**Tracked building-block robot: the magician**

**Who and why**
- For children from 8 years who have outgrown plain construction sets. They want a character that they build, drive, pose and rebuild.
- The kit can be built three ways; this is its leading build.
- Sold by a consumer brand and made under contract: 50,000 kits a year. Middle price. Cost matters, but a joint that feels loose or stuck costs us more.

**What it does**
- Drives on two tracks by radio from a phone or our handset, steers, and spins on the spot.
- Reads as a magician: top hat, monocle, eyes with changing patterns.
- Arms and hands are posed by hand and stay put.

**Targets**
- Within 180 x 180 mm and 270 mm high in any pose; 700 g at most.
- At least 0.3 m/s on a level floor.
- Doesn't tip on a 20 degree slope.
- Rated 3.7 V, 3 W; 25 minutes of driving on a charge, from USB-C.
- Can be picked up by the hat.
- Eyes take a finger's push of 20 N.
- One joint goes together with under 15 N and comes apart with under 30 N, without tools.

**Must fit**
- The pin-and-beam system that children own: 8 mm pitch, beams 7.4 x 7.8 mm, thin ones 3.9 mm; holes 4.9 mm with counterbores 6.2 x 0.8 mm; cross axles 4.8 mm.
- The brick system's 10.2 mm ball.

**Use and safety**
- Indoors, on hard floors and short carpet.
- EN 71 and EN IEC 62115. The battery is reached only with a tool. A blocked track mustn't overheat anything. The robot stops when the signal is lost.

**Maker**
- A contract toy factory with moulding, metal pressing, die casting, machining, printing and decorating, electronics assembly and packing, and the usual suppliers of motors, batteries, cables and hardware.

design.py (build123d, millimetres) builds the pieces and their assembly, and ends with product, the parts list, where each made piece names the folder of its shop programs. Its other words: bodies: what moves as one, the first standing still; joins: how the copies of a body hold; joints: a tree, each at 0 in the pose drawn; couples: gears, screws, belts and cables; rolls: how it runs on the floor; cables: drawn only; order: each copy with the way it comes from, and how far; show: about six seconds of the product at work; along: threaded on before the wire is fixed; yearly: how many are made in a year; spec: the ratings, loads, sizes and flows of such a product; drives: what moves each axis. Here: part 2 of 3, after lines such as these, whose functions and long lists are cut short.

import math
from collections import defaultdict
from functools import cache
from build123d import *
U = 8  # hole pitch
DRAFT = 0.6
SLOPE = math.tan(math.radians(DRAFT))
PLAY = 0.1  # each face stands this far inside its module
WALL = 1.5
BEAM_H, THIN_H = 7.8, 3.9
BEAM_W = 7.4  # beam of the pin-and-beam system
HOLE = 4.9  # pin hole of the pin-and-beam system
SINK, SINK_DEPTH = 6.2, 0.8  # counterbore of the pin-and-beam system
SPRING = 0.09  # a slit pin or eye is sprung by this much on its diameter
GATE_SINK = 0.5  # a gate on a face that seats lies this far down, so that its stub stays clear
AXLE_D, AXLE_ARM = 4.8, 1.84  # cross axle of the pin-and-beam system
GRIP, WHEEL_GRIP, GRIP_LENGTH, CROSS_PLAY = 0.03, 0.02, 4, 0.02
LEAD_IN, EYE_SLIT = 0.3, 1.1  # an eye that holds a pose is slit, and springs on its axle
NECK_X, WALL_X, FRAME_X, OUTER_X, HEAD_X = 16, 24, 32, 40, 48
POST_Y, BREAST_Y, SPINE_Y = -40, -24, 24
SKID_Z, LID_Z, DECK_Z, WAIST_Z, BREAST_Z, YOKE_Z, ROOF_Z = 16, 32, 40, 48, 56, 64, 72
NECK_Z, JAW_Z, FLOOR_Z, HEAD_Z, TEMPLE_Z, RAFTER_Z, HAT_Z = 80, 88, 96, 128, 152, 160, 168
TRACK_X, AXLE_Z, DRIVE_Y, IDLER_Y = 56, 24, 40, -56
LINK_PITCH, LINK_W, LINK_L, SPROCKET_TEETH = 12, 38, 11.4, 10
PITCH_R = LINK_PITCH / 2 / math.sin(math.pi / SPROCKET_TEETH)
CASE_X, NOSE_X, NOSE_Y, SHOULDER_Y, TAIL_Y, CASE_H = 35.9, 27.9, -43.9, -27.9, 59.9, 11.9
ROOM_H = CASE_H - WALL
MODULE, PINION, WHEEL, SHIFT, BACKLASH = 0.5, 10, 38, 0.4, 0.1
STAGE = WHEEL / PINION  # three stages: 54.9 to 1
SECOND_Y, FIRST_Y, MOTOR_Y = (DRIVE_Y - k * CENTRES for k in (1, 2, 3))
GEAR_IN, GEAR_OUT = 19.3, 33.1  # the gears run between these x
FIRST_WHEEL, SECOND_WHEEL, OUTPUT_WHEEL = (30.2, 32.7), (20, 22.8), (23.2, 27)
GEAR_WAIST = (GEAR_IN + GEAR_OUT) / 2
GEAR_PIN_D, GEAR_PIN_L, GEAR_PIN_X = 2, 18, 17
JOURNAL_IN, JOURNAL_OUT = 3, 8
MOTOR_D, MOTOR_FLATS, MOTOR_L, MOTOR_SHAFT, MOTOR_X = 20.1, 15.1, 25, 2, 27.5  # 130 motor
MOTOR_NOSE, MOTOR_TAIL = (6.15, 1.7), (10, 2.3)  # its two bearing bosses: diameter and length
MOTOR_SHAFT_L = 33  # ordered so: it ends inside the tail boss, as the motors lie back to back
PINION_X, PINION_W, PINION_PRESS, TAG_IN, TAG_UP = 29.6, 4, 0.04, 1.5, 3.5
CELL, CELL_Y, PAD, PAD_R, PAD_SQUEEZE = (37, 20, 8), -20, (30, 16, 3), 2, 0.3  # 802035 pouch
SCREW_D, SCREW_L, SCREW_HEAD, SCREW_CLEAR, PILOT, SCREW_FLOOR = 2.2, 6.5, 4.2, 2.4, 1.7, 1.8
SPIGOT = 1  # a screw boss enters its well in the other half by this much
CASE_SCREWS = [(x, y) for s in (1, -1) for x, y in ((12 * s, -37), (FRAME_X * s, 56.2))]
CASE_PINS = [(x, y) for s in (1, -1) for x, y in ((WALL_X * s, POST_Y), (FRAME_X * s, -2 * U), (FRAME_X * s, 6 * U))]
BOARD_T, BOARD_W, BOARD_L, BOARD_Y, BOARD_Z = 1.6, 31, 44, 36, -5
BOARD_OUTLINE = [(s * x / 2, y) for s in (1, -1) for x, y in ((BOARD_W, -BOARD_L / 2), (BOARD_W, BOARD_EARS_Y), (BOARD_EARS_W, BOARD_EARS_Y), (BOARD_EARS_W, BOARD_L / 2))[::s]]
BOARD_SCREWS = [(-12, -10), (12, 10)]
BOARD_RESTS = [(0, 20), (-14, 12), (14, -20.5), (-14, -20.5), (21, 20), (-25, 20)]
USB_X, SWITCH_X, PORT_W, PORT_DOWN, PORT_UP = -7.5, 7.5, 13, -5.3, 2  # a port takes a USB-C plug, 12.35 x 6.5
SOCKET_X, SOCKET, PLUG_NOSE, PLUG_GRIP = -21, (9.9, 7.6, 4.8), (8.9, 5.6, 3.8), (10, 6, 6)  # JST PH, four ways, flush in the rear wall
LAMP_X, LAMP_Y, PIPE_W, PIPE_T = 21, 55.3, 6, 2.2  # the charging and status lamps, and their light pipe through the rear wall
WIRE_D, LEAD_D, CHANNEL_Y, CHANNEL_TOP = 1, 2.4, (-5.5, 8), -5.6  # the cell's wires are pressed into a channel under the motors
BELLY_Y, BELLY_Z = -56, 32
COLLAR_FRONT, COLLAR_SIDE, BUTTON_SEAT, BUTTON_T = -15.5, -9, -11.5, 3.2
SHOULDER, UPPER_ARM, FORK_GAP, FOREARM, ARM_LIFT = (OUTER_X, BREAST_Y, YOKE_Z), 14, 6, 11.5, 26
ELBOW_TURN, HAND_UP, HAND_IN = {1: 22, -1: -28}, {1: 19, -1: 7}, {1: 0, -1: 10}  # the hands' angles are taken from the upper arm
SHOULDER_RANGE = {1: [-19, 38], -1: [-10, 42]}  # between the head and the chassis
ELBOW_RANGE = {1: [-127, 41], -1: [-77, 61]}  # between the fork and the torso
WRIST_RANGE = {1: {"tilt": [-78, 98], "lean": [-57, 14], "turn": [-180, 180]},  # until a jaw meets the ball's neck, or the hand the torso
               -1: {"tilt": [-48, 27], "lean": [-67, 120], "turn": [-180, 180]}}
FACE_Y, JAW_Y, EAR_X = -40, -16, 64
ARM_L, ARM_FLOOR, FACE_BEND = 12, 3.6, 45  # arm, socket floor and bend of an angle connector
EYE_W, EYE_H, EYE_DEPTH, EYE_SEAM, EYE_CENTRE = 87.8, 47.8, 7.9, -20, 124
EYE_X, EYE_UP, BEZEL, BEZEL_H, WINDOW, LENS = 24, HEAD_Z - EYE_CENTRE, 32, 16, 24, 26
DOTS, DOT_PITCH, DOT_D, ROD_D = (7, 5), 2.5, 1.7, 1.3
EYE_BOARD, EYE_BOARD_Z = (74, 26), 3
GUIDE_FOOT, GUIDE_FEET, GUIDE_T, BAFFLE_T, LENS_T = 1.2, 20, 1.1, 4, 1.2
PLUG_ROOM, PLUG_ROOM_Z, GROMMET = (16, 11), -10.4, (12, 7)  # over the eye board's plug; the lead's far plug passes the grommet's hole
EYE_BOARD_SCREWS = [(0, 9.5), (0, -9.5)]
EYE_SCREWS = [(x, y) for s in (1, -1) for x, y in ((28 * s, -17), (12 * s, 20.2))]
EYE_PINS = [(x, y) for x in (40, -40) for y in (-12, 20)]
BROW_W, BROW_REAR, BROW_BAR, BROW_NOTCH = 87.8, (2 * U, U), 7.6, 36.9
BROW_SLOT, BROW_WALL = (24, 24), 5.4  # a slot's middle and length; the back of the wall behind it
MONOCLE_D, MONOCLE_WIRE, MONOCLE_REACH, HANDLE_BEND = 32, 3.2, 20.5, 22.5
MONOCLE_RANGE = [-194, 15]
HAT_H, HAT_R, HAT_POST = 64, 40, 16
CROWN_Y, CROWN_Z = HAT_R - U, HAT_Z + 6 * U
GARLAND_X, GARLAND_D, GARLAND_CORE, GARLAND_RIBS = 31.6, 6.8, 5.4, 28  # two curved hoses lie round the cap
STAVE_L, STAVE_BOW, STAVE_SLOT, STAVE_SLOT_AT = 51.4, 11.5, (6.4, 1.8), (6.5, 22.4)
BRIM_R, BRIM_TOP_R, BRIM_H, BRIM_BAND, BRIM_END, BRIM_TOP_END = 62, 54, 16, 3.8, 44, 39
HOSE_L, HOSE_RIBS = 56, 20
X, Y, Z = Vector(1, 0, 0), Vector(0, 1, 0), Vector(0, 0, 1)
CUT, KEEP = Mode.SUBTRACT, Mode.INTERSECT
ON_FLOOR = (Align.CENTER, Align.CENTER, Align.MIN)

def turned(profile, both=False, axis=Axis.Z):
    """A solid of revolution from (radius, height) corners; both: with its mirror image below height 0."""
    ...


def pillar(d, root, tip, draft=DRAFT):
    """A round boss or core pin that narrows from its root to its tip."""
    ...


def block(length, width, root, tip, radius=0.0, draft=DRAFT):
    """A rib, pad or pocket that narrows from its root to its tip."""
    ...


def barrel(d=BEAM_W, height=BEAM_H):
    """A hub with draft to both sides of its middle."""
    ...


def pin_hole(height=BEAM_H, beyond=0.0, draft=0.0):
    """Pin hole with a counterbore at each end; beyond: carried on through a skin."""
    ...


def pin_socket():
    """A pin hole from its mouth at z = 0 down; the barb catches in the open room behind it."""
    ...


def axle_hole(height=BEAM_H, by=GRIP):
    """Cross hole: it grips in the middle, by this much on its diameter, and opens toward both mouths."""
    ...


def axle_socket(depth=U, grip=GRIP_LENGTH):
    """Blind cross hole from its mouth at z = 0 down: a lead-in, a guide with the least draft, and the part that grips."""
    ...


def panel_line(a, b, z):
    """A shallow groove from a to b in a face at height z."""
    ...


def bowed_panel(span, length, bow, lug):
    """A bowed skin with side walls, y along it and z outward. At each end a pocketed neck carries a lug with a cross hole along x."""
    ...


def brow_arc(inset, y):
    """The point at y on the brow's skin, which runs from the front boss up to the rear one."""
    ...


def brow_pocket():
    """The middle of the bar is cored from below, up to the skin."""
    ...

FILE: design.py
def brow_ends():
    """At each end: two pin sockets, and a three-cornered pocket over the front one."""
    with BuildPart() as cuts:
        with BuildSketch(Plane.YZ.offset(BROW_W / 2)):
            Polygon((0.9, 4), (3.9, 2.9), (3.9, 6.6), align=None)
        extrude(amount=-5, taper=1)
        with Locations(*(Location((BROW_W / 2, y, z), (0, 90, 0)) for y, z in ((0, 0), BROW_REAR))):
            add(pin_socket())
    return cuts.part


def make_brow():
    """A curved skin on a bar with round ends, and a round boss at each corner. The hat's front post axles stand in its slots."""
    half, r, (rear, top) = BEAM_H / 2, BEAM_W / 2, BROW_REAR
    with BuildPart() as boss:
        with BuildSketch(Plane.YZ.offset(BROW_W / 2)):
            with Locations(BROW_REAR):
                Circle(r - 0.05)
                Polygon((0.05 - r, 0), (0, 0), (0, r - 1), (-r, r - 1), align=None)
        extrude(amount=BROW_NOTCH - BROW_W / 2)
    with BuildPart() as brow:
        with BuildSketch(Plane.YZ):
            with BuildLine():
                outer = ThreePointArc(*(brow_arc(0, y) for y in (-2.9, BROW_WALL, rear)))
                inner = ThreePointArc(*(brow_arc(WALL, y) for y in (BROW_WALL, U, rear)))
                lips = [RadiusArc(arc @ 1, (rear + radius, top), radius) for arc, radius in ((outer, r), (inner, r - WALL))]
                Line(lips[0] @ 1, lips[1] @ 1)
                Polyline(inner @ 0, (BROW_WALL - 0.1, 2), (r - 0.1, 0), (-2.9, 0), outer @ 0)
            make_face()
            Circle(r)
        extrude(amount=BROW_W / 2, both=True)
        add(block(2 * BROW_NOTCH, 2 * U, -U / 2, 0.5, 0, 1), mode=CUT)
        with GridLocations(2 * BROW_SLOT[0], 0, 2, 1):
            add(Pos(0, half - U) * block(BROW_SLOT[1] + 0.2, 2 * U + 0.2, 2 * U, half), mode=CUT)
        with BuildSketch() as bar:
            SlotCenterToCenter(8 * U, BROW_BAR)
        extrude(amount=-half, taper=DRAFT)
        extrude(bar.sketch, amount=1, taper=DRAFT)
        with BuildSketch():
            with GridLocations(2 * BROW_SLOT[0], 0, 2, 1):
                SlotCenterToCenter(2 * U, BROW_BAR)
        extrude(amount=half, taper=DRAFT)
        add([boss.part, boss.part.mirror(Plane.YZ)])
        add([brow_pocket(), brow_ends(), brow_ends().mirror(Plane.YZ),
             *(Pos(s * (HAT_POST + k * U), 0) * (pin_hole() if k else axle_hole()) for s in (1, -1) for k in range(3))], mode=CUT)
    return brow.part


def make_monocle():
    """The ring lies in xy; its two slit lugs spring on an axle along y."""
    with BuildPart() as monocle:
        with Locations((U / 2 + 1.6, 0, 0)):
            Box(2.8, 2 * U - 0.4, 2.4)
        with Locations(*(Location((0, s * 1.5 * U / 2, 0), (90, 0, 0)) for s in (1, -1))):
            Cylinder(BEAM_W / 2, THIN_H - 0.3)
            with Locations((U / 2, 0, 0)):
                Box(3, 2.4, THIN_H - 0.3)
            Cylinder((AXLE_D - SPRING) / 2, THIN_H, mode=CUT)
        add(block(EYE_SLIT, 2 * U, -U / 2, -1, 0, 1), mode=CUT)
        with Locations((MONOCLE_REACH, 0, 0)):
            Torus((MONOCLE_D - MONOCLE_WIRE) / 2, MONOCLE_WIRE / 2)
    return monocle.part


def make_hat_stave():
    """A bowed panel with two slots under its top edge."""
    with BuildPart() as stave:
        add(bowed_panel(HAT_H, STAVE_L, STAVE_BOW, BEAM_H))
        with BuildSketch():
            with Locations(*((s * STAVE_SLOT_AT[0], STAVE_SLOT_AT[1]) for s in (1, -1))):
                RectangleRounded(*STAVE_SLOT, 0.5)
        extrude(amount=2 * U, mode=CUT)
    return stave.part


def garland_arc():
    """The centre and the radius of the garland's curve, and half of its angle."""
    radius = ((GARLAND_X - U) ** 2 + CROWN_Y ** 2) / (2 * (GARLAND_X - U))
    return Pos(GARLAND_X - radius, 0), radius, math.degrees(math.asin(CROWN_Y / radius))


def garland_groove():
    centre, radius, angle = garland_arc()
    with BuildPart() as groove:
        with BuildSketch(Plane.XY.offset(-U / 2)):
            with BuildLine(mode=Mode.PRIVATE) as path:
                CenterArc((0, 0), radius, 11 - angle, 2 * (angle - 11))
            SlotArc(path.edge(), 2.6)
        extrude(amount=U / 2 + 1.2, taper=2)
    return centre * groove.part


def make_garland():
    """A ribbed hose round half of the cap, with a pin hole at each end."""
    # It is moulded on its curve and open underneath
    centre, radius, angle = garland_arc()
    rib = Rot(90, 0, 0) * turned([(GARLAND_D / 2, 0.3), (GARLAND_CORE / 2 - 0.3, 0.95), (0, 1)], both=True)
    with BuildPart() as hose:
        with BuildSketch(Plane.XZ):
            with Locations((radius, 0)):
                Circle(GARLAND_CORE / 2)
        revolve(revolution_arc=2 * angle)
    with BuildPart() as garland:
        add([centre * Rot(0, 0, -angle) * hose.part, *(centre * spot * rib for spot in PolarLocations(radius, GARLAND_RIBS, 9 - angle, 2 * (angle - 9), endpoint=True))])
        with Locations((U, CROWN_Y), (U, -CROWN_Y)):
            add(barrel())
            add(pin_hole(), mode=CUT)
        add(garland_groove(), mode=CUT)
    return garland.part


def make_ribbed_hose():
    """The waist of its bore grips a cross axle."""
    half, pitch = HOSE_L / 2 - PLAY, (HOSE_L - 2 * PLAY) / HOSE_RIBS
    ribs = [(r, -half + pitch * (k + share)) for k in range(HOSE_RIBS) for r, share in ((3.45, 0), (4, 0.35), (4, 0.65))]
    with BuildPart() as hose:
        add(turned([(HOLE / 2 + 0.25, -half), *ribs, (3.45, half), (HOLE / 2 + 0.25, half), *(((AXLE_D - GRIP) / 2, s * GRIP_LENGTH / 2) for s in (1, -1))], axis=Axis.X))
    return hose.part


def brim_blank():
    """The brim is the part of its cone that lies within this."""
    end = [(BRIM_END + 0.8, -U), (BRIM_END + 1, 0), (BRIM_END + 0.75, BRIM_BAND), (BRIM_TOP_END, BRIM_H)]
    with BuildPart() as blank:
        with BuildSketch(Plane.XZ):
            Polygon(*end, *((-x, z) for x, z in reversed(end)), align=None)
        extrude(amount=2 * BRIM_R)
    return blank.part


def make_brim():
    """The front brim: a piece of a cone round the hat's axis, with a band below and a sleeve at each end."""
    with BuildPart() as brim:
        add(turned([(BRIM_R, 0), (BRIM_R - 0.1, BRIM_BAND), (BRIM_TOP_R, BRIM_H), (BRIM_TOP_R - 1.8, BRIM_H),
                    (BRIM_R - 1.9, BRIM_BAND - 0.4), (BRIM_R - 1.7, -BRIM_BAND), (BRIM_R - 0.1, -BRIM_BAND)]))
        with Locations(Rot(0, 0, -90)), PolarLocations(BRIM_R - 1.4, 7, -36, 72, endpoint=True):
            add(block(2, 2.6, BRIM_BAND + 0.2, BRIM_BAND + 3.4, 0, 4))
        with Locations((BRIM_END + 0.5, -HAT_R, 0), (-BRIM_END - 0.5, -HAT_R, 0)):  # gussets over the sleeves
            add(block(4, BEAM_W + 0.3, 0, BRIM_H, 0, 1))
        add(brim_blank(), mode=KEEP)
        with Locations(*(Location((s * (BRIM_END + U - PLAY), -HAT_R, 0), (0, 90 * s, 0)) for s in (1, -1))):
            add(pillar(BEAM_W + 0.1, -U - 1.2, 0))
            add(axle_socket(), mode=CUT)
    return brim.part


# ================================================================ drive unit, inside
@cache
def involute(count):
    """Outline of a 20 degree spur gear. A pinion has a tooth on the x axis, a wheel a gap."""
    shift, phase = (SHIFT, 0) if count == PINION else (-SHIFT, 0.5)
    r, angle, step = MODULE * count / 2, math.radians(20), 360 / count
    base, root = r * math.cos(angle), r - MODULE * (1.25 - shift)
    tip = r + MODULE * (1 + shift) - 0.1 * (count == PINION)
    roll = lambda radius: math.tan(math.acos(base / radius)) - math.acos(base / radius)
    thick = MODULE * (math.pi / 2 + 2 * shift * math.tan(angle)) - BACKLASH / 2
    half = lambda radius: math.degrees(thick / 2 / r + roll(r) - roll(max(radius, base)))
    spot = lambda radius, k, side: Vector(radius, 0).rotate(Axis.Z, step * (k + phase) + side * half(radius))
    edges = []
    for k in range(count):
        edges += [Edge.make_three_point_arc(*(spot(radius, k, side) for radius in (root, (max(root, base) + tip) / 2, tip))) for side in (-1, 1)]
        edges += [Edge.make_line(spot(tip, k, -1), spot(tip, k, 1)), Edge.make_line(spot(root, k, 1), spot(root, k + 1, -1))]
    return Face(Wire(edges))


def teeth(count, start, end):
    with BuildPart() as gear:
        extrude(Pos(0, 0, start) * involute(count), amount=end - start, dir=Z)
    return gear.part


def gear_bore(waist):
    """It runs on the steel pin at the waist and opens a little toward both ends."""
    r = GEAR_PIN_D / 2 + 0.04
    return turned([(0, GEAR_IN), (r + (waist - GEAR_IN) * SLOPE, GEAR_IN), (r, waist), (r + (GEAR_OUT - waist) * SLOPE, GEAR_OUT), (0, GEAR_OUT)])


def make_motor_pinion():
    with BuildPart() as gear:
        add(teeth(PINION, 0, PINION_W))
        add(turned([(0, 0), (MOTOR_SHAFT / 2 + 0.2, 0), ((MOTOR_SHAFT - PINION_PRESS) / 2, 0.4), ((MOTOR_SHAFT - PINION_PRESS) / 2, PINION_W - 0.4), (MOTOR_SHAFT / 2 + 0.2, PINION_W), (0, PINION_W)]), mode=CUT)
    return gear.part


def make_first_gear():
    """z is the distance from the robot's middle, as in the next two."""
    with BuildPart() as gear:
        add([teeth(PINION, GEAR_IN, OUTPUT_WHEEL[0]), pillar(6.8, FIRST_WHEEL[0], OUTPUT_WHEEL[0]), teeth(WHEEL, *FIRST_WHEEL), pillar(4, FIRST_WHEEL[1], GEAR_OUT)])
        add(gear_bore(GEAR_WAIST), mode=CUT)
    return gear.part


def make_second_gear():
    pinion_end = SECOND_WHEEL[1] + PINION_W
    with BuildPart() as gear:
        add([pillar(4, SECOND_WHEEL[0], GEAR_IN), teeth(WHEEL, *SECOND_WHEEL), teeth(PINION, SECOND_WHEEL[1], pinion_end), pillar(4.1, pinion_end, GEAR_OUT, 1)])
        add(gear_bore(GEAR_WAIST), mode=CUT)
    return gear.part


def make_output_gear():
    """It turns on its own journals, and takes the track's axle in a cross socket."""
    r, (inner, outer) = JOURNAL_IN / 2, OUTPUT_WHEEL
    stem = turned([(0, GEAR_IN - 2.9), (r - 0.3, GEAR_IN - 2.9), (r, GEAR_IN - 2.6), (r, GEAR_IN), (1.9, GEAR_IN), (2, inner), (0, inner)])
    groove = turned([(4.8, outer), (5, outer - 2), (7.2, outer - 2), (7.4, outer)])
    with BuildPart() as gear:
        add([stem, teeth(WHEEL, inner, outer), pillar(JOURNAL_OUT + 1.4, outer, GEAR_OUT), pillar(JOURNAL_OUT, GEAR_OUT, CASE_X)])
        add([groove, Pos(0, 0, CASE_X) * axle_socket(), pillar(AXLE_ARM + 0.4, CASE_X - U, inner + 1.4)], mode=CUT)
    return gear.part


def case_plan(inset):
    corners = [(NOSE_X - inset, NOSE_Y + inset), (NOSE_X - inset, SHOULDER_Y + inset), (CASE_X - inset, SHOULDER_Y + inset), (CASE_X - inset, TAIL_Y - inset)]
    with BuildSketch() as plan:
        Polygon(*corners, *((-x, y) for x, y in reversed(corners)), align=None)
        fillet(plan.vertices(), 1)
    return plan.sketch


@cache
def case_half(is_base):
    """What lid and base share, from the seam up: shell, motor cradles and the half seats of the gears."""
    rib = lambda x, y, length, width, tip=0: [Pos(s * x, y) * block(length, width, ROOM_H + 0.2, tip) for s in (1, -1)]
    seat = lambda y, d, start, end: [Pos(0, y) * Rot(0, 90 * s, 0) * pillar(d, start, end, 0) for s in (1, -1)]
    ribs, seats = rib(MOTOR_X + 0.8, MOTOR_Y, 1.4, 11), seat(MOTOR_Y, MOTOR_NOSE[0] + PLAY / 2, MOTOR_X, MOTOR_X + 2)
    if is_base:
        ribs += rib(MOTOR_X - MOTOR_L - 0.8, MOTOR_Y, 1.4, 14)
        seats += seat(MOTOR_Y, MOTOR_TAIL[0] + PLAY, 0.5, MOTOR_X - MOTOR_L)
    else:  # the lid holds the motors' tails down by their cans, and keeps away from the wires between them
        ribs += rib(U, MOTOR_Y, 4, 4, MOTOR_D / 2)
    for side in (1, -1):  # the motor's flats lie between these
        ribs += rib(12, MOTOR_Y + side * (MOTOR_FLATS / 2 + 0.8), 6, 1.4, 3.5)
    for y in (FIRST_Y, SECOND_Y):
        ribs += rib(GEAR_IN - 1.75, y, 3.2, 5) + rib(GEAR_OUT + 1.15, y, 2, 5)
        seats += seat(y, GEAR_PIN_D + 0.02, GEAR_PIN_X - 0.05, GEAR_PIN_X + GEAR_PIN_L + 0.05)
    ribs += rib(GEAR_IN - 1.75, DRIVE_Y, 3.2, 6) + rib(GEAR_OUT + 1.15, DRIVE_Y, 2, 12)
    seats += seat(DRIVE_Y, JOURNAL_IN + 0.2, 15, 20) + seat(DRIVE_Y, JOURNAL_OUT + 0.2, 30, 40)
    with BuildPart() as half:
        extrude(case_plan(0), amount=CASE_H, dir=Z, taper=DRAFT)
        extrude(case_plan(WALL), amount=ROOM_H, dir=Z, taper=DRAFT, mode=CUT)
        add(ribs)
        add(seats, mode=CUT)
    return half.part


def screw_boss(root, tip):
    """A boss, and the pilot hole of the tapping screw that enters at its tip."""
    return pillar(5, root, tip), pillar(PILOT + 0.05, tip, tip + math.copysign(SCREW_L - BOARD_T + 0.6, root - tip))


def screw_well(outside):
    """The tube that a case screw goes down, its bore, and the recess for the other half's boss."""
    seam, head = -SPIGOT, -SPIGOT - SCREW_FLOOR
    bore = turned([(0, outside), (SCREW_HEAD / 2 + 0.4, outside), (SCREW_HEAD / 2 + 0.25, head), (SCREW_D / 2 + 0.15, head),
                   (SCREW_D / 2 + 0.15, seam), (2.45, seam), (2.55, 0), (0, 0)])
    return pillar(7.4, outside + 1, 0), bore


def case_ports(way):
    """Notches in the rear wall, up (1) or down (-1) from the seam: USB-C plug, power switch, the eye lead's socket and the light pipe."""
    seat, reach = BOARD_Z + BOARD_T, PORT_UP if way > 0 else PORT_DOWN
    ports = [(USB_X, PORT_W, reach), (SWITCH_X, PORT_W, reach), (SOCKET_X, SOCKET[0] + 0.6, seat + SOCKET[2] + 0.2 if way > 0 else seat - 0.2)]
    if way < 0:
        ports.append((LAMP_X, PIPE_W + 0.3, -PIPE_T - PLAY))
    return [Pos(x, TAIL_Y) * block(width, 4.4, 0, depth, 0, 3) for x, width, depth in ports]


def make_drive_lid():
    boss, pilot = screw_boss(ROOM_H + 0.2, -SPIGOT)
    belly, reach = BELLY_Z - AXLE_Z, BEAM_H - SINK_DEPTH
    pad_ribs = [Pos(0, CELL_Y + y) * block(PAD[0] - 4, 1.4, ROOM_H + 0.2, CELL[2] + PAD[2] * (1 - PAD_SQUEEZE) - ROOM_H) for y in (-4.5, 4.5)]
    belly_bearing = Pos(0, NOSE_Y + reach / 2 + 0.25) * block(BEAM_W, reach - 0.5, ROOM_H + 0.2, belly - BEAM_H / 2)
    barb_room = Pos(0, NOSE_Y + reach + 0.7) * block(BEAM_W - 2, 1.4, ROOM_H - 1, CASE_H - 1)
    with BuildPart() as lid:
        add([case_half(False), belly_bearing, *pad_ribs, *(Pos(spot) * boss for spot in CASE_SCREWS),
             *(Pos(spot) * pillar(BEAM_W + 0.3, ROOM_H + 0.2, CASE_H - BEAM_H) for spot in CASE_PINS)])
        add([barb_room, Pos(0, NOSE_Y, belly) * Rot(90, 0, 0) * pin_socket(),
             *(Pos(spot) * pilot for spot in CASE_SCREWS), *(Pos(*spot, CASE_H - BEAM_H / 2) * pin_hole() for spot in CASE_PINS),
             *(Pos(spot) * pillar(SINK + 0.1, 0, CASE_H - BEAM_H) for spot in CASE_PINS), *case_ports(1)], mode=CUT)
    return lid.part


def make_drive_base():
    floor, board = -ROOM_H - 0.2, Pos(0, BOARD_Y)
    tube, bore = screw_well(-CASE_H)
    boss, pilot = screw_boss(floor, BOARD_Z)
    rests = [board * Pos(spot) * pillar(2.6, floor, BOARD_Z) for spot in BOARD_RESTS]
    cell_pocket = [Pos(s * (CELL[0] / 2 + 0.9), CELL_Y) * block(1.4, 12, floor, -4) for s in (1, -1)]
    cell_pocket += [Pos(x, CELL_Y + s * (CELL[1] / 2 + 0.9)) * block(U, 1.4, floor, -4) for s in (1, -1) for x in (9, -9)]
    channel, channel_l = Pos(0, sum(CHANNEL_Y) / 2), CHANNEL_Y[1] - CHANNEL_Y[0]
    with BuildPart() as base:
        add([case_half(True).mirror(Plane.XY), *rests, *cell_pocket, *(Pos(spot) * tube for spot in CASE_SCREWS), *(board * Pos(spot) * boss for spot in BOARD_SCREWS)])
        add(channel * block(WIRE_D + 2.8, channel_l, floor, CHANNEL_TOP))
        add(channel * block(WIRE_D + PLAY, channel_l + 1, CHANNEL_TOP, -ROOM_H), mode=CUT)
        add([*case_ports(-1), *(Pos(spot) * bore for spot in CASE_SCREWS), *(board * Pos(spot) * pilot for spot in BOARD_SCREWS)], mode=CUT)
    return base.part


def make_main_board():
    with BuildPart() as board:
        with BuildSketch() as plan:
            Polygon(*BOARD_OUTLINE, align=None)
            fillet(plan.vertices().filter_by_position(Axis.X, -BOARD_W / 2, BOARD_W / 2).group_by(Axis.Y)[-1], 1)
            with Locations(*BOARD_SCREWS):
                Circle(SCREW_CLEAR / 2, mode=CUT)
        extrude(amount=BOARD_T)
    return board.part


def make_light_pipe():
    """From the outside of the rear wall at y = 0 and the seam at z = 0. Its bevel turns the lamps' light aft; two flanges straddle the wall."""
    lamps = LAMP_Y - TAIL_Y
    with BuildPart() as pipe:
        with BuildSketch(Plane.YZ):
            Polygon((lamps - PIPE_T / 2, -PIPE_T), (PLAY, -PIPE_T), (PLAY, 0), (lamps + PIPE_T / 2, 0), (lamps - PIPE_T / 2, 0.3 - PIPE_T), align=None)
        extrude(amount=PIPE_W / 2, both=True)
        with Locations((0, PLAY + 0.55, -PIPE_T), (0, -WALL - PLAY - 0.55, -PIPE_T)):
            Box(PIPE_W + 2.4, 1.1, PIPE_T, align=ON_FLOOR)
    return pipe.part


def plug_nose():
    """The keyed nose of a JST PH plug, from the socket's mouth at y = 0 inward; z = 0 is the socket's middle."""
    with BuildPart() as nose:
        Box(*PLUG_NOSE, align=(Align.CENTER, Align.MAX, Align.CENTER))
        Box(4, PLUG_NOSE[1], SOCKET[2] / 2, align=(Align.CENTER, Align.MAX, Align.MIN))
    return nose.part


def make_lead_socket():
    with BuildPart() as socket:
        Box(*SOCKET, align=(Align.CENTER, Align.MAX, Align.CENTER))
        add(plug_nose(), mode=CUT)
    return socket.part


def make_lead_plug():
    with BuildPart() as plug:
        Box(*PLUG_GRIP, align=(Align.CENTER, Align.MIN, Align.CENTER))
        fillet(plug.edges().filter_by(Axis.Y), 1)
        add(plug_nose())
    return plug.part


def make_motor():
    """Front face at z = 0, flats toward x, two solder tags on the +x flat."""
    with BuildPart() as motor:
        with BuildSketch():
            Circle(MOTOR_D / 2)
            Rectangle(MOTOR_FLATS, MOTOR_D, mode=KEEP)
        extrude(amount=-MOTOR_L)
        for (d, length), z in ((MOTOR_NOSE, 0), (MOTOR_TAIL, -MOTOR_L - MOTOR_TAIL[1])):
            with Locations((0, 0, z)):
                Cylinder(d / 2, length, align=ON_FLOOR)
        with Locations((MOTOR_FLATS / 2 + 0.5, 0, TAG_IN - MOTOR_L)), GridLocations(0, 2 * TAG_UP, 1, 2):
            Box(2, 0.4, 1.8)
        Cylinder(MOTOR_SHAFT / 2 + 0.02, 2 * MOTOR_SHAFT_L, mode=CUT)
    return motor.part


def make_motor_shaft():
    with BuildPart() as rotor:
        with Locations((0, 0, PINION_X + PINION_W - MOTOR_X - MOTOR_SHAFT_L)):
            Cylinder(MOTOR_SHAFT / 2, MOTOR_SHAFT_L, align=ON_FLOOR)
    return rotor.part


def make_gear_pin():
    with BuildPart() as dowel:
        Cylinder(GEAR_PIN_D / 2, GEAR_PIN_L, align=ON_FLOOR)
        chamfer(dowel.edges().filter_by(GeomType.CIRCLE), 0.2)
    return dowel.part


def make_cell():
    with BuildPart() as cell:
        Box(*CELL, align=ON_FLOOR)
        fillet(cell.edges().filter_by(Axis.X), 1.5)
    return cell.part


def make_cell_pad():
    with BuildPart() as pad:
        with BuildSketch():
            RectangleRounded(*PAD[:2], PAD_R)
        extrude(amount=PAD[2])
    return pad.part


def make_screw():
    r, head = SCREW_D / 2, SCREW_HEAD / 2
    with BuildPart() as screw:
        add(turned([(0, -SCREW_L), (0.2, -SCREW_L), (r, 1.8 - SCREW_L), (r, 0), (head, 0), (head, 1.1), (1.4, 1.8), (0, 1.8)]))
        with Locations((0, 0, 1.8)):
            Box(2.2, 0.5, 2, mode=CUT)
            Box(0.5, 2.2, 2, mode=CUT)
    return screw.part


# ================================================================ eye module: seam at z = 0, face toward +z, y up
EYES = [(EYE_X, EYE_UP), (-EYE_X, EYE_UP)]
LENS_Z = EYE_BOARD_Z + GUIDE_FOOT + GUIDE_T + BAFFLE_T
FACE_HOLES = [(x, y) for x, y in EYE_PINS if y < 0]


def eye_shell(way):
    with BuildPart() as shell:
        add(block(EYE_W, EYE_H, 0, way * EYE_DEPTH, 3))
        add(block(EYE_W - 2 * WALL, EYE_H - 2 * WALL, 0, way * (EYE_DEPTH - WALL), WALL), mode=CUT)
    return shell.part


def make_eye_front():
    roof, lip = EYE_DEPTH - WALL + 0.2, LENS_Z + LENS_T + 0.05
    bezel = [block(BEZEL + 0.4, BEZEL + 0.4, roof, BEZEL_H - 1, 9.2, 1.5), block(BEZEL - 0.2, BEZEL - 0.2, BEZEL_H - 1, BEZEL_H, 8.9, 40)]
    opening = [block(LENS + 0.3, LENS + 0.3, EYE_BOARD_Z, lip, 6.2), block(WINDOW + 1.6, WINDOW + 1.6, BEZEL_H, lip, 6.4, 8)]
    bridge = [block(2 * EYE_X, BEZEL - 4, roof, EYE_DEPTH + 1.6, 0, 10), block(4, U + 1, EYE_DEPTH, EYE_DEPTH + 3, 0, 5)]
    screws = [(Pos(spot), *screw_boss(roof, -SPIGOT)) for spot in EYE_SCREWS]
    screws += [(Pos(x, y + EYE_UP), *screw_boss(roof, EYE_BOARD_Z)) for x, y in EYE_BOARD_SCREWS]
    lines = [panel_line((-U + 0.5, EYE_UP + y), (U - 0.5, EYE_UP + y), EYE_DEPTH + 1.6) for y in (4.8, -4.8)]
    lines += [panel_line((-35, -13.5), (35, -13.5), EYE_DEPTH), Pos(0, -20) * block(7 * U, 4.5, EYE_DEPTH, EYE_DEPTH - 0.3, 1.5, 30)]
    with BuildPart() as front:
        add(eye_shell(1))
        add([*(Pos(0, EYE_UP) * part for part in bridge), *(Pos(spot) * pillar(BEAM_W + 0.3, roof, 0) for spot in FACE_HOLES)])
        add(lines, mode=CUT)
        add([*(Pos(eye) * part for eye in EYES for part in bezel), *(spot * boss for spot, boss, _ in screws)])
        add([*(Pos(eye) * part for eye in EYES for part in opening), *(spot * pilot for spot, _, pilot in screws),
             *(Pos(*spot, EYE_DEPTH / 2) * pin_hole(EYE_DEPTH) for spot in FACE_HOLES)], mode=CUT)
    return front.part


def make_eye_back():
    """Four posts back the board under the light guides' feet, and carry a finger's push on a lens into the shell."""
    tube, bore = screw_well(-EYE_DEPTH)
    posts = [Pos(x, y + s * GUIDE_FEET / 2) * pillar(3, 1 - EYE_DEPTH, EYE_BOARD_Z - BOARD_T) for x, y in EYES for s in (1, -1)]
    with BuildPart() as back:
        add(eye_shell(-1))
        add([*posts, *(Pos(spot) * tube for spot in EYE_SCREWS), *(Pos(spot) * pillar(BEAM_W + 0.3, 1 - EYE_DEPTH, 0) for spot in EYE_PINS)])
        with Locations((0, EYE_UP)):
            add(block(*(size + 2 * WALL for size in PLUG_ROOM), 1 - EYE_DEPTH, PLUG_ROOM_Z - WALL, 2.5))
            add(block(*PLUG_ROOM, 2 - EYE_DEPTH, PLUG_ROOM_Z, 1), mode=CUT)
            add(block(*(size + 0.2 for size in GROMMET), PLUG_ROOM_Z, PLUG_ROOM_Z - WALL, 1.1, 3), mode=CUT)
        add([*(Pos(spot) * bore for spot in EYE_SCREWS), *(Pos(*spot, -EYE_DEPTH / 2) * pin_hole(EYE_DEPTH) for spot in EYE_PINS)], mode=CUT)
    return back.part


def make_lead_grommet():
    """The strain relief that is moulded on the eye lead: a flange inside the wall, from z = 0 up, and a barb outside."""
    with BuildPart() as grommet:
        add(block(*(size + 3 for size in GROMMET), 0, 1.4, 1.5, 0))
        add(block(*GROMMET, 0, -WALL, 1, 0))
        add(block(*(size + 1 for size in GROMMET), -WALL, -WALL - 3, 1.5, 20))
        Cylinder(LEAD_D / 2, 2 * U, mode=CUT)
    return grommet.part


def make_eye_lens():
    with BuildPart() as lens:
        with BuildSketch():
            RectangleRounded(LENS, LENS, 6.1)
            with Locations((0, -LENS / 2)):  # a notch for the gate, behind the bezel
                Rectangle(4, 2 * GATE_SINK, mode=CUT)
        extrude(amount=LENS_T)
    return lens.part


def make_eye_baffle():
    with BuildPart() as baffle:
        add(block(LENS + 0.05, LENS + 0.05, 0, BAFFLE_T, 6.1))
        with GridLocations(DOT_PITCH, DOT_PITCH, *DOTS):
            add(pillar(DOT_D, 0, BAFFLE_T), mode=CUT)
    return baffle.part


def make_light_guide():
    """A plate on two feet over the lamps, with one rod in each of the baffle's holes."""
    with BuildPart() as guide:
        with BuildSketch():
            RectangleRounded(LENS, LENS, 6.1)
        extrude(amount=-GUIDE_T)
        with GridLocations(0, GUIDE_FEET, 1, 2):
            add(block(12, 1.4, -GUIDE_T, -GUIDE_T - GUIDE_FOOT, 0, 2))
        with GridLocations(DOT_PITCH, DOT_PITCH, *DOTS):
            add(pillar(ROD_D, 0, BAFFLE_T - PLAY))
    return guide.part


def make_eye_board():
    with BuildPart() as board:
        with BuildSketch():
            Rectangle(*EYE_BOARD)
            with Locations(*EYE_BOARD_SCREWS):
                Circle(SCREW_CLEAR / 2, mode=CUT)
        extrude(amount=BOARD_T)
    return board.part


# ================================================================ the building instructions
places = defaultdict(list)  # piece: where its copies stand
joins, order = [], []
bodies, joints, couples, drives, wheels = {"chassis": []}, [], [], [], []
SIDES = {1: "left", -1: "right"}
TRAVEL = 20


def frame(at, x=X, z=Z):
    return Location(Plane(Vector(at), x_dir=x, z_dir=z))


def put(steps, piece, place, way=None, travel=TRAVEL, join=None, to=()):
    """One more copy of a piece, which comes from that way and is joined to others."""
    places[piece].append(place)
    name = f"{piece}-{len(places[piece])}"
    steps.append({"put": [name], "from": list(way), "travel": travel} if way and steps else {"put": [name]})
    joins.extend([name, other, join] for other in to)
    return name


def bring(steps, group, name, way, travel=TRAVEL):
    steps += [{"group": name, "steps": group}, {"put": ["@" + name], "from": list(way), "travel": travel}]


def square_to(way):
    return X if abs(way.X) < 0.5 else Z


def pins(steps, holder, holes, way, piece="Friction pin"):
    """Pins snapped into holes of holder, standing out toward way."""
    return [put(steps, piece, frame(Vector(hole) + way * (U / 2), way, square_to(way)), way, U + 1, "snap", [holder]) for hole in holes]


def pinned(steps, piece, place, way, on, travel=U + 1):
    """A piece pushed onto new pins; on: the holes of each copy that carries it."""
    carriers = [name for holder, holes in on.items() for name in pins(steps, holder, holes, way)]
    return put(steps, piece, place, way, travel, "snap", carriers)


def threaded(steps, piece, at, way, axle, travel=TRAVEL):
    """A piece with a cross hole along its z, pushed onto an axle."""
    return put(steps, piece, frame(at, square_to(way), way), way, travel, "press", [axle])


def hinge(name, copies, at, axis, on="chassis", **more):
    bodies[name] = copies
    joints.append({"name": name, "type": "hinge", "on": on, "moves": name, "at": list(Vector(at)), "axis": list(axis), **more})


# ---------------------------------------------------------------- drive unit, built and greased at the factory; it opens from below
SEAM = Pos(0, 0, AXLE_Z)
base = put(order, "Drive base", SEAM)
BOARD_TOP = AXLE_Z + BOARD_Z + BOARD_T
PORT, populated = Vector(SOCKET_X, TAIL_Y, BOARD_TOP + SOCKET[2] / 2), []
main_board = put(populated, "Main board", SEAM * Pos(0, BOARD_Y, BOARD_Z))
lead_socket = put(populated, "Lead socket", Pos(PORT), Z, join="solder", to=[main_board])
bring(order, populated, "main board", Z)
for x, y in BOARD_SCREWS:
    put(order, "Screw", SEAM * Pos(x, BOARD_Y + y, BOARD_Z + BOARD_T), Z)

put(order, "Light pipe", SEAM * Pos(LAMP_X, TAIL_Y, 0), Z)
put(order, "Cell", SEAM * Pos(0, CELL_Y, -ROOM_H), Z)  # its wires go into their channel before the motors shut it
output_gear = {}
for s, side in SIDES.items():
    out, train = s * X, []
    on_shaft = lambda x, y: frame((s * x, y, AXLE_Z), Y, out)
    gears = {}
    for stage, y in (("First", FIRST_Y), ("Second", SECOND_Y)):
        gears[stage] = put(train, f"{stage} gear", on_shaft(0, y), -out)
        put(train, "Gear pin", on_shaft(GEAR_PIN_X, y), out)
    output_gear[s] = put(train, "Output gear", on_shaft(0, DRIVE_Y), out)
    motor = put(train, "Motor", on_shaft(MOTOR_X, MOTOR_Y), -out)
    rotor = put([], "Motor shaft", on_shaft(MOTOR_X, MOTOR_Y))
    train[-1]["put"].append(rotor)
    pinion = put(train, "Motor pinion", on_shaft(PINION_X, MOTOR_Y), out, join="press", to=[rotor])
    bring(order, train, f"{side} gear train", Z, 30)
    drive, driver = f"{side} track", output_gear[s]
    # Stalled, a motor takes 0.85 A behind its bridge and gives 0.08 N m at the track; free, 206 rpm; on the level, 0.35 m/s
    drives.append({"joint": drive, "by": [motor, rotor], "rated": 0.03, "peak": 0.08, "speed": 1240})
    for name, copies, y in (("second gear", [gears["Second"]], SECOND_Y), ("first gear", [gears["First"]], FIRST_Y), ("motor", [pinion, rotor], MOTOR_Y)):
        hinge(f"{side} {name}", copies, (s * GEAR_WAIST, y, AXLE_Z), X)
        couples.append({"follows": f"{side} {name}", "drive": drive, "ratio": -STAGE, "between": [copies[0], driver]})
        drive, driver = f"{side} {name}", copies[0]
put(order, "Cell pad", SEAM * Pos(0, CELL_Y, CELL[2] - ROOM_H), Z, join="glue", to=["Cell-1"])  # self-adhesive
lid = put(order, "Drive lid", SEAM, Z)
for x, y in CASE_SCREWS:
    put(order, "Screw", frame((x, y, AXLE_Z - SPIGOT - SCREW_FLOOR), X, -Z), -Z)

# ---------------------------------------------------------------- chassis and running gear
pinned(order, "Beam 7", frame((-WALL_X, POST_Y, DECK_Z)), Z, {lid: [(WALL_X, POST_Y, LID_Z), (-WALL_X, POST_Y, LID_Z)]})
deck, upright, sprockets = {}, {}, {}
for s, side in SIDES.items():
    out, corner = s * X, []
    deck[s] = pinned(order, "Cross beam 11", frame((FRAME_X * s, BREAST_Y, DECK_Z), Y, X), Z, {lid: [(FRAME_X * s, -2 * U, LID_Z), (FRAME_X * s, 6 * U, LID_Z)]})
    post = put(corner, "Cross beam 5", frame((FRAME_X * s, POST_Y, SKID_Z), Z, Y))
    upright[s] = pinned(corner, "Beam 5", frame((FRAME_X * s, POST_Y + U, AXLE_Z), Z, Y), Y, {post: [(FRAME_X * s, POST_Y, LID_Z), (FRAME_X * s, POST_Y, WAIST_Z)]})
    nose = pinned(corner, "Pin block 2", frame((FRAME_X * s, POST_Y - U, SKID_Z), Z, Y), -Y, {post: [(FRAME_X * s, POST_Y, SKID_Z)]})
    fore = pinned(corner, "L beam", frame((OUTER_X * s, BREAST_Y, AXLE_Z), -Y, -X), out, {post: [(FRAME_X * s, POST_Y, AXLE_Z)], nose: [(FRAME_X * s, POST_Y - U, AXLE_Z)]})
    idler_axle = put(corner, "Stop axle", frame(((FRAME_X + U / 2) * s, IDLER_Y, AXLE_Z), out), -out, 34)
    joins.append([fore, *pins(order, deck[s], [(FRAME_X * s, BREAST_Y, DECK_Z)], out), "snap"])
    bring(order, corner, f"{side} front corner", out)
    drive_axle = put(order, "Axle 4", frame(((FRAME_X - U / 2) * s, DRIVE_Y, AXLE_Z), out), out, U + 1, "press", [output_gear[s]])
    aft = pinned(order, "L beam", frame((OUTER_X * s, U, AXLE_Z), Y, X), out, {deck[s]: [(FRAME_X * s, U, DECK_Z)]}, 26)
    for name, y, axle_name, more in (("track", DRIVE_Y, drive_axle, [output_gear[s]]), ("idler", IDLER_Y, idler_axle, [])):
        bush = threaded(order, "Bush", ((TRACK_X - U) * s, y, AXLE_Z), out, axle_name, 26)
        sprockets[s, name] = threaded(order, "Sprocket", (TRACK_X * s, y, AXLE_Z), out, axle_name)
        pulleys = [threaded(order, "Pulley", (x * s, y, AXLE_Z), out, axle_name) for x in (TRACK_X + 0.75 * U, TRACK_X + 1.25 * U) if name == "idler"]
        hinge(f"{side} {name}", [sprockets[s, name], axle_name, bush, *pulleys, *more], (TRACK_X * s, y, AXLE_Z), X)
    tie = pinned(order, "Black beam 5", frame(((TRACK_X - U) * s, BREAST_Y, LID_Z), Y, X), out, {fore: [(OUTER_X * s, BREAST_Y, LID_Z)], aft: [(OUTER_X * s, U, LID_Z)]})
    rail = pinned(order, "Track guide", frame((TRACK_X * s, BREAST_Y, LID_Z), Y, X), out, {tie: [((TRACK_X - U) * s, -2 * U, LID_Z), ((TRACK_X - U) * s, 0, LID_Z)]})
    pinned(order, "Track panel", frame(((TRACK_X + 2 * U) * s, -U, SKID_Z), s * Y, out), out, {rail: [(TRACK_X * s, BREAST_Y, LID_Z), (TRACK_X * s, U, LID_Z)]})

# ---------------------------------------------------------------- torso
breast = pinned(order, "Cross beam 9", frame((-FRAME_X, BREAST_Y, BREAST_Z), X, Y), Y, {upright[s]: [(FRAME_X * s, POST_Y + U, BREAST_Z)] for s in SIDES})
back_block, roof, flank, ledge, top, shoulder_pin = {}, {}, {}, {}, {}, {}
for s, side in SIDES.items():
    out, cornice = s * X, []
    wall = pinned(order, "Torso frame", frame((WALL_X * s, -U, DECK_Z), Y, X), -out, {deck[s]: [(FRAME_X * s, -U, DECK_Z), (FRAME_X * s, SPINE_Y, DECK_Z)]})
    through = []
    for z in (WAIST_Z, BREAST_Z):
        through.append(put(order, "Long pin", frame(((FRAME_X - U / 2) * s, SPINE_Y, z), -out, Z), out, 17, "press", [wall]))
        flank[s] = pinned(order, "Beam 6", frame((FRAME_X * s, -2 * U, z), Y, X), out, {wall: [(WALL_X * s, -U, z)]})
        joins.append([flank[s], through[-1], "snap"])
    back_block[s] = put(order, "Pin block 3", frame((NECK_X * s, SPINE_Y, WAIST_Z), Z, X), -out, U + 1, "snap", through)
    top[s] = put(cornice, "Cross beam 5", frame((FRAME_X * s, -U, ROOF_Z), Y, X))
    ledge[s] = pinned(cornice, "Cross beam 7", frame((FRAME_X * s, POST_Y + U, YOKE_Z), Y), -Z, {top[s]: [(FRAME_X * s, 0, ROOF_Z), (FRAME_X * s, 2 * U, ROOF_Z)]})
    joins.append([top[s], *pins(order, wall, [(WALL_X * s, -U, ROOF_Z)], out), "snap"])
    bring(order, cornice, f"{side} cornice", out)
    shoulder_pin[s] = put(order, "Long pin", frame(((FRAME_X + U / 2) * s, SPINE_Y, ROOF_Z), -out, Z), out, 17, "snap", [wall])
    joins.append([shoulder_pin[s], top[s], "press"])
    roof[s] = pinned(order, "Cross beam 7", frame((NECK_X * s, -2 * U, ROOF_Z), Y, X), -out, {wall: [(WALL_X * s, 0, ROOF_Z), (WALL_X * s, 2 * U, ROOF_Z)]})
yoke = pinned(order, "Cross beam 7", frame((-WALL_X, BREAST_Y, YOKE_Z)), Z, {breast: [(WALL_X, BREAST_Y, BREAST_Z), (-WALL_X, BREAST_Y, BREAST_Z)]})
pinned(order, "Chest panel", frame((0, POST_Y, WAIST_Z), X, -Y), -Y, {yoke: [(NECK_X, BREAST_Y, YOKE_Z), (-NECK_X, BREAST_Y, YOKE_Z)]})
pinned(order, "Chest panel", frame((0, SPINE_Y + 2 * U, WAIST_Z), -X, Y), Y, {back_block[s]: [(NECK_X * s, SPINE_Y, YOKE_Z)] for s in SIDES})
collar = pinned(order, "Collar", Pos(0, BREAST_Y, ROOF_Z), Z, {yoke: [(U, BREAST_Y, YOKE_Z), (-U, BREAST_Y, YOKE_Z)]})
put(order, "Button", frame((0, BREAST_Y + BUTTON_SEAT - PLAY, ROOF_Z), Y), -Y, join="press", to=[collar])

belly_pin = put(order, "Long axle pin", frame((0, BELLY_Y + 1.5 * U, BELLY_Z), -Y), -Y, join="snap", to=[lid])
belly = [belly_pin, threaded(order, "Bush", (0, BELLY_Y + U, BELLY_Z), -Y, belly_pin), threaded(order, "Belly wheel", (0, BELLY_Y, BELLY_Z), -Y, belly_pin)]
belly_pins = pins(order, belly[-1], [(0, BELLY_Y, BELLY_Z + U), (0, BELLY_Y, BELLY_Z - U)], -Y, "Blue pin")
hinge("belly wheel", [*belly, *belly_pins, put(order, "Gear 36", frame((0, BELLY_Y - U, BELLY_Z), X, -Y), -Y, join="snap", to=belly_pins)], (0, BELLY_Y, BELLY_Z), Y)

# ---------------------------------------------------------------- tracks
STRAIGHT, WRAPPED = round((DRIVE_Y - IDLER_Y) / LINK_PITCH), SPROCKET_TEETH // 2
LINK_TURN = 360 / SPROCKET_TEETH
HALF_LOOP = [Pos(0, LINK_PITCH * (k + 0.5 - STRAIGHT / 2), PITCH_R) for k in range(STRAIGHT)]
HALF_LOOP += [Pos(0, (DRIVE_Y - IDLER_Y) / 2, 0) * Rot(-LINK_TURN * (k + 0.5), 0, 0) * Pos(0, 0, PITCH_R * math.cos(math.radians(LINK_TURN / 2))) for k in range(WRAPPED)]
for s, side in SIDES.items():
    links = []
    for place in [Pos(TRACK_X * s, (DRIVE_Y + IDLER_Y) / 2, AXLE_Z) * Rot(turn, 0, 0) * link for turn in (0, 180) for link in HALF_LOOP]:
        links.append(put(order, "Track link", place, Plane(place).z_dir, 6, "snap", links[-1:]))
    joins.append([links[-1], links[0], "snap"])
    couples += [{"follows": f"{side} idler", "drive": f"{side} track", "ratio": 1, "between": [sprockets[s, "idler"], sprockets[s, "track"]], "belt": link}
                for k, link in enumerate(links) if k % len(HALF_LOOP) >= STRAIGHT - 1]
    wheels += [[f"{side} {name}", sprockets[s, name]] for name in ("track", "idler")]

# ---------------------------------------------------------------- arms, fairings and back gears
ALONG, ELBOW_AXIS = (way.rotate(Axis.X, -ARM_LIFT) for way in (-Y, Z))
for s, side in SIDES.items():
    out, arm = s * X, []
    pivot = Vector(SHOULDER[0] * s, *SHOULDER[1:])
    elbow = pivot + ALONG * UPPER_ARM
    upright = Axis((0, 0, 0), ELBOW_AXIS)
    reach = ALONG.rotate(upright, -s * ELBOW_TURN[s])
    wrist = elbow + reach * FOREARM
    hand, back = (way.rotate(Axis.Z, -s * HAND_IN[s]).rotate(Axis.X, -ARM_LIFT - HAND_UP[s]) for way in (-Y, out))
    fork = put(arm, "Shoulder fork", frame(pivot, ALONG, X))
    forearm = put(arm, "Forearm", frame(elbow, reach, ELBOW_AXIS), ALONG)
    elbow_axle = put(arm, "Red axle 2", frame(elbow - ELBOW_AXIS * U, ELBOW_AXIS, X), ELBOW_AXIS, join="press", to=[fork])
    fist = put(arm, "Fist", frame(wrist, hand, back), hand, join="snap", to=[forearm])
    pivot_pin, = pins(order, ledge[s], [pivot - out * U], out)
    joins.append([fork, pivot_pin, "snap"])
    bring(order, arm, f"{side} arm", out)
    hinge(f"{side} shoulder", [fork, elbow_axle], pivot, X, range=SHOULDER_RANGE[s], holds_by=[pivot_pin, fork])
    hinge(f"{side} elbow", [forearm], elbow, ELBOW_AXIS * -s, f"{side} shoulder", range=ELBOW_RANGE[s], holds_by=[elbow_axle, forearm])
    # The wrist has its whole swing once the fist is lowered clear of the head
    hinge(f"{side} wrist", [fist], wrist, reach, f"{side} elbow", type="ball", range=WRIST_RANGE[s], after={f"{side} shoulder": 14}, holds_by=[forearm, fist])
    peg = put(order, "Axle pin", frame(((FRAME_X + U / 2) * s, U, BREAST_Z), out), out, join="snap", to=[flank[s]])
    fairing = pinned(order, f"{side.title()} fairing", frame((OUTER_X * s, U, ROOF_Z), s * Y, out), out, {top[s]: [(FRAME_X * s, U, ROOF_Z)]})
    joins.append([fairing, peg, "press"])
    bearing = put(order, "Pin block 2", frame((OUTER_X * s, SPINE_Y, ROOF_Z), -Z, X), out, join="snap", to=[shoulder_pin[s]])
    spindle = put(order, "Axle pin", frame((OUTER_X * s, SPINE_Y + U / 2, YOKE_Z), Y), Y, join="snap", to=[bearing])
    hinge(f"{side} back gear", [spindle, threaded(order, "Gear 20", (OUTER_X * s, SPINE_Y + U, YOKE_Z), Y, spindle)], (OUTER_X * s, SPINE_Y + U, YOKE_Z), Y)

# ---------------------------------------------------------------- neck
neck_pins = {s: pins(order, roof[s], [(NECK_X * s, -U, ROOF_Z), (NECK_X * s, U, ROOF_Z)], Z, "Long pin") for s in SIDES}
put(order, "Neck frame", Pos(-NECK_X, -U, NECK_Z), Z, join="press", to=neck_pins[1] + neck_pins[-1])
head_pins = []
for s in SIDES:
    cradle = put(order, "Black beam 5", frame((NECK_X * s, -2 * U, JAW_Z), Y), Z, join="snap", to=neck_pins[s])
    head_pins.append(pins(order, cradle, [(NECK_X * s, 0, JAW_Z), (NECK_X * s, 2 * U, JAW_Z)], Z))

# ---------------------------------------------------------------- eye module, built at the factory
EYE, eye_module = frame((0, EYE_SEAM, EYE_CENTRE), X, -Y), []
put(eye_module, "Eye front", EYE)
for x, y in EYES:
    for piece, z in (("Eye lens", LENS_Z), ("Eye baffle", LENS_Z - BAFFLE_T), ("Light guide", LENS_Z - BAFFLE_T)):
        put(eye_module, piece, EYE * Pos(x, y, z), Y)
EYE_PCB = EYE * Pos(0, EYE_UP, EYE_BOARD_Z - BOARD_T)
put(eye_module, "Eye board", EYE_PCB, Y)
for x, y in EYE_BOARD_SCREWS:
    put(eye_module, "Screw", EYE_PCB * Pos(x, y) * Rot(180, 0, 0), Y)
cover = []
eye_back = put(cover, "Eye back", EYE)
put(cover, "Lead grommet", EYE * Pos(0, EYE_UP, PLUG_ROOM_Z), -Y, join="snap", to=[eye_back])
bring(eye_module, cover, "eye cover", Y)
for x, y in EYE_SCREWS:
    put(eye_module, "Screw", EYE * Pos(x, y, -SPIGOT - SCREW_FLOOR) * Rot(180, 0, 0), Y)

# ---------------------------------------------------------------- head
head = []
floor = [put(head, "Cross beam 11", frame((-OUTER_X, 0, FLOOR_Z), X, Y))]
sill = {s: pinned(head, "Cross beam 5", frame((FRAME_X * s, -2 * U, JAW_Z), Y), -Z, {floor[0]: [(FRAME_X * s, 0, FLOOR_Z)]}) for s in SIDES}
floor.append(pinned(head, "Cross beam 11", frame((-OUTER_X, 2 * U, FLOOR_Z), X, Y), Z, {sill[s]: [(FRAME_X * s, 2 * U, JAW_Z)] for s in SIDES}))
pinned(head, "Black beam 9", Pos(-FRAME_X, -2 * U, FLOOR_Z), Z, {sill[s]: [(FRAME_X * s, -2 * U, JAW_Z)] for s in SIDES})
joins += [[beam_name, pin_name, "snap"] for pair in head_pins for beam_name, pin_name in zip(floor, pair)]
fore_post = {s: pinned(head, "Cross beam 7", frame((OUTER_X * s, -U, FLOOR_Z), Z, Y), -Y, {floor[0]: [(OUTER_X * s, 0, FLOOR_Z)]}) for s in SIDES}
aft_post = {s: pinned(head, "Cross beam 7", frame((OUTER_X * s, SPINE_Y, FLOOR_Z), Z, Y), Y, {floor[1]: [(OUTER_X * s, 2 * U, FLOOR_Z)]}) for s in SIDES}
joins += [[eye_back, name, "snap"] for s in SIDES for name in pins(head, fore_post[s], [(OUTER_X * s, -U, HEAD_Z - 2 * U), (OUTER_X * s, -U, HEAD_Z + 2 * U)], -Y)]
bring(head, eye_module, "eye module", -Y)
back_panel = pinned(head, "Back panel", frame((0, SPINE_Y + U, HEAD_Z), X, Y), Y, {aft_post[s]: [(OUTER_X * s, SPINE_Y, HEAD_Z - 2 * U), (OUTER_X * s, SPINE_Y, HEAD_Z + 2 * U)] for s in SIDES})
keel, temple, crown_pins, temple_axle = {}, {}, {}, {}
for s, side in SIDES.items():
    out = s * X
    keel[s] = pinned(head, "Beam 5", frame((OUTER_X * s, JAW_Y, JAW_Z), Y, X), out, {sill[s]: [(FRAME_X * s, -U, JAW_Z), (FRAME_X * s, U, JAW_Z)]})
    pinned(head, "Beam 5", frame((FRAME_X * s, -U, HEAD_Z - U), Y, X), -out, {fore_post[s]: [(OUTER_X * s, -U, HEAD_Z - U)], aft_post[s]: [(OUTER_X * s, SPINE_Y, HEAD_Z - U)]})
    pinned(head, "Beam 5", frame((HEAD_X * s, SPINE_Y, HEAD_Z - 2 * U), Z, X), out, {aft_post[s]: [(OUTER_X * s, SPINE_Y, HEAD_Z + U)]})
    cheek = pinned(head, "Side panel", frame((HEAD_X * s, 0, HEAD_Z - U), Z, out), out, {fore_post[s]: [(OUTER_X * s, -U, HEAD_Z - 3 * U), (OUTER_X * s, -U, HEAD_Z + U)]})
    pinned(head, "Axle block 3", frame((HEAD_X * s, -2 * U, HEAD_Z), -Z, Y), -Y, {cheek: [(HEAD_X * s, -U, HEAD_Z - U), (HEAD_X * s, -U, HEAD_Z)]})
    temple[s] = put(head, "Beam 6", frame((HEAD_X * s, -2 * U, TEMPLE_Z), Y), Z)
    crown_pins[s] = [put(head, "Long pin", frame((HEAD_X * s, y, RAFTER_Z - U / 2), -Z, X), Z, 17, "snap", [cheek]) for y in (-U, U)]
    joins += [[name, temple[s], "press"] for name in crown_pins[s]]
    spacers = [put(head, "Black bush", Pos(HEAD_X * s, -2 * U, z), out) for z in (HEAD_Z + U, HEAD_Z + 2 * U)]
    spacers.append(put(head, "Bush", Pos(HEAD_X * s, -2 * U, RAFTER_Z), Z))
    temple_axle[s] = put(head, "Axle 5", frame((HEAD_X * s, -2 * U, HEAD_Z + U / 2), Z, X), Z, 41, "press", spacers)
    ear_axle = put(head, "Stop axle", frame(((HEAD_X - U / 2) * s, 0, HEAD_Z), out), -out, 33)
    ear = [threaded(head, piece, (x * s, 0, HEAD_Z), out, ear_axle, 26) for piece, x in (("Bush", EAR_X - U), ("Ear wheel", EAR_X), ("Gear 20", EAR_X + U))]
    hinge(f"{side} ear", [ear_axle, *ear], (EAR_X * s, 0, HEAD_Z), X)
attic, hat_seat = [], {}
rafters = [put(attic, "Beam 13", Pos(-HEAD_X, -U, RAFTER_Z), join="snap", to=[crown_pins[s][0] for s in SIDES])]
for s in SIDES:
    hat_seat[s] = pinned(attic, "Axle beam 5", frame((HAT_R * s, -HAT_POST, TEMPLE_Z), Y), -Z, {rafters[0]: [(HAT_R * s, -U, RAFTER_Z)]})
rafters.append(pinned(attic, "Beam 13", Pos(-HEAD_X, U, RAFTER_Z), Z, {hat_seat[s]: [(HAT_R * s, U, TEMPLE_Z)] for s in SIDES}))
joins += [[rafters[1], crown_pins[s][1], "snap"] for s in SIDES]
bring(head, attic, "rafters", Z, 30)


def face_node(s, end, k):
    """Corner k of a face frame, counted up from the far end of its bottom; end is 1 for the face, -1 for the back."""
    y, z = [(-JAW_Y, JAW_Z), (JAW_Y, JAW_Z), (FACE_Y, HEAD_Z - 2 * U), (FACE_Y, HEAD_Z + 2 * U), (FACE_Y + 2 * U, HEAD_Z + 4 * U)][k]
    return Vector(HEAD_X * s, y * end, z)


def face_leg(s, end, k):
    """The middle and the direction of the side from corner k to the next."""
    a, b = face_node(s, end, k), face_node(s, end, k + 1)
    return (a + b) / 2, (b - a).normalized()


def face_axle(steps, s, end, k, corner):
    """The axle of the side that leaves corner k."""
    middle, way = face_leg(s, end, k)
    return put(steps, "Axle 3", frame(middle - way * 1.5 * U, way, X), way, U + 1, "press", [corner])


def elbow_place(at, before, after, front):
    """The place of an angle connector between two sides, with its front toward that way."""
    turn = before.cross(after)
    return frame(at, before, turn) if turn.dot(front) > 0 else frame(at, -after, -turn)


def face_corner(steps, s, end, k, axle):
    before, after = face_leg(s, end, k - 1)[1], face_leg(s, end, k)[1]
    return put(steps, "Angle connector", elbow_place(face_node(s, end, k), before, after, s * X), before, U + 1, "press", [axle])


# Each side is a chain of angle connectors and axles, pinned to the keel at the jaw and to the back panel at its rear end
jaw_axle = {}
for s, side in SIDES.items():
    runner, middle, out = [], face_leg(s, 1, 0)[0], s * X
    spine = put(runner, "Axle 3", frame(middle - Y * 1.5 * U, Y))
    threaded(runner, "Bush", middle, Y, spine)
    jaw = {end: face_corner(runner, s, end, 1, spine) for end in (1, -1)}
    joins += [[jaw[end], *pins(head, keel[s], [(OUTER_X * s, JAW_Y * end, JAW_Z)], out), "snap"] for end in jaw]
    jaw_axle[s], corner = face_axle(runner, s, 1, 1, jaw[1]), jaw[-1]
    for k in (1, 2):
        stile = face_axle(runner, s, -1, k, corner)
        threaded(runner, "Bush", *face_leg(s, -1, k), stile)
        corner = face_corner(runner, s, -1, k + 1, stile)
    nape = pinned(head, "Pin block 3", frame((OUTER_X * s, -FACE_Y, HEAD_Z), Z, Y), Y, {back_panel: [(OUTER_X * s, SPINE_Y + U, HEAD_Z)]})
    joins.append([corner, *pins(head, nape, [face_node(s, -1, 3) - out * U], out), "snap"])
    bring(head, runner, f"{side} jaw", out, U + 1)
middle, way = face_leg(0, 1, 1)
put(head, "Chin", frame(middle, way, X.cross(way)), way, 18, "press", jaw_axle.values())
MONOCLE = Vector(-HEAD_X, FACE_Y - U, HEAD_Z)
for s in SIDES:
    stile = face_axle(head, s, 1, 2, face_corner(head, s, 1, 2, jaw_axle[s]))
    if s == 1:
        threaded(head, "Bush", *face_leg(s, 1, 2), stile)
    else:
        stalk = [put(head, "Thin beam 2", frame(MONOCLE + (0, U, z), -Y), Z, join="press", to=[stile]) for z in (-U / 4, U / 4)]
    upper, way = [], face_leg(s, 1, 3)[1]
    corner = face_corner(upper, s, 1, 3, stile)
    put(upper, "Brow connector", frame(face_node(s, 1, 3) + way * 2 * U, -way, X), way, U + 1, "press", [corner])
    bring(head, upper, f"{SIDES[s]} temple", Z, U + 1)
ring = put(head, "Monocle", frame(MONOCLE, X, -Y), -Y)
stem = put(head, "Axle 3", frame(MONOCLE - Z * 2 * U, Z, X), Z, 25, "press", stalk)
put(head, "Monocle handle", frame(MONOCLE - Z * (U + ARM_L), -Z, -Y), -Z, U + 1, "press", [stem])
hinge("monocle", [ring], MONOCLE, Z, range=MONOCLE_RANGE, holds_by=[stem, ring])
bring(order, head, "head", Z, 30)
put(order, "Lead plug", Pos(PORT), Y, U, "press", [lead_socket])  # the lead is dropped through the neck and drawn out under the back

# ---------------------------------------------------------------- hat
bar_blocks = {}
for s in SIDES:
    x = HEAD_X * s
    fore = put(order, "White axle block 2", frame((x, -3 * U, HAT_Z), Y, X), Z, join="press", to=[temple_axle[s]])
    dowel = pins(order, temple[s], [(x, SPINE_Y, TEMPLE_Z)], Z, "Long pin")
    put(order, "Double axle block", frame((x, 2 * U, RAFTER_Z), Y, X), Z, join="press", to=dowel)
    bar_blocks[s] = {-3 * U: fore, 2 * U: put(order, "White pin block 2", frame((x, 2 * U, HAT_Z), Y, X), Z, join="snap", to=dowel)}
RINGS = {HAT_Z: "Angle connector", HAT_Z + HAT_H: "White angle connector"}


def ring_axles(steps, middle, way, holders):
    """The axles of one side of the hat, in its lower and its upper ring."""
    return [put(steps, "Axle 3", frame(middle + Z * z - way * 1.5 * U, way), way, 17, "press", [holder]) for z, holder in zip(RINGS, holders)]


def stave(steps, middle, way=None, axles=()):
    return put(steps, "Hat stave", frame(middle + Z * (HAT_Z + HAT_H / 2), Z.cross(middle), middle), way, 17, "press", axles)


def ring_corner(steps, at, before, after, axles):
    """The lower and the upper connector of one post."""
    return [put(steps, piece, elbow_place(at + Z * z, before, after, Z), before, U + 1, "press", [axle]) for (z, piece), axle in zip(RINGS.items(), axles)]


# Each ring is eight angle connectors on eight axles, which also carry the staves. The front and the rear half are built apart and pushed together
halves, side_axles, brackets, front_posts = {}, {}, {}, []
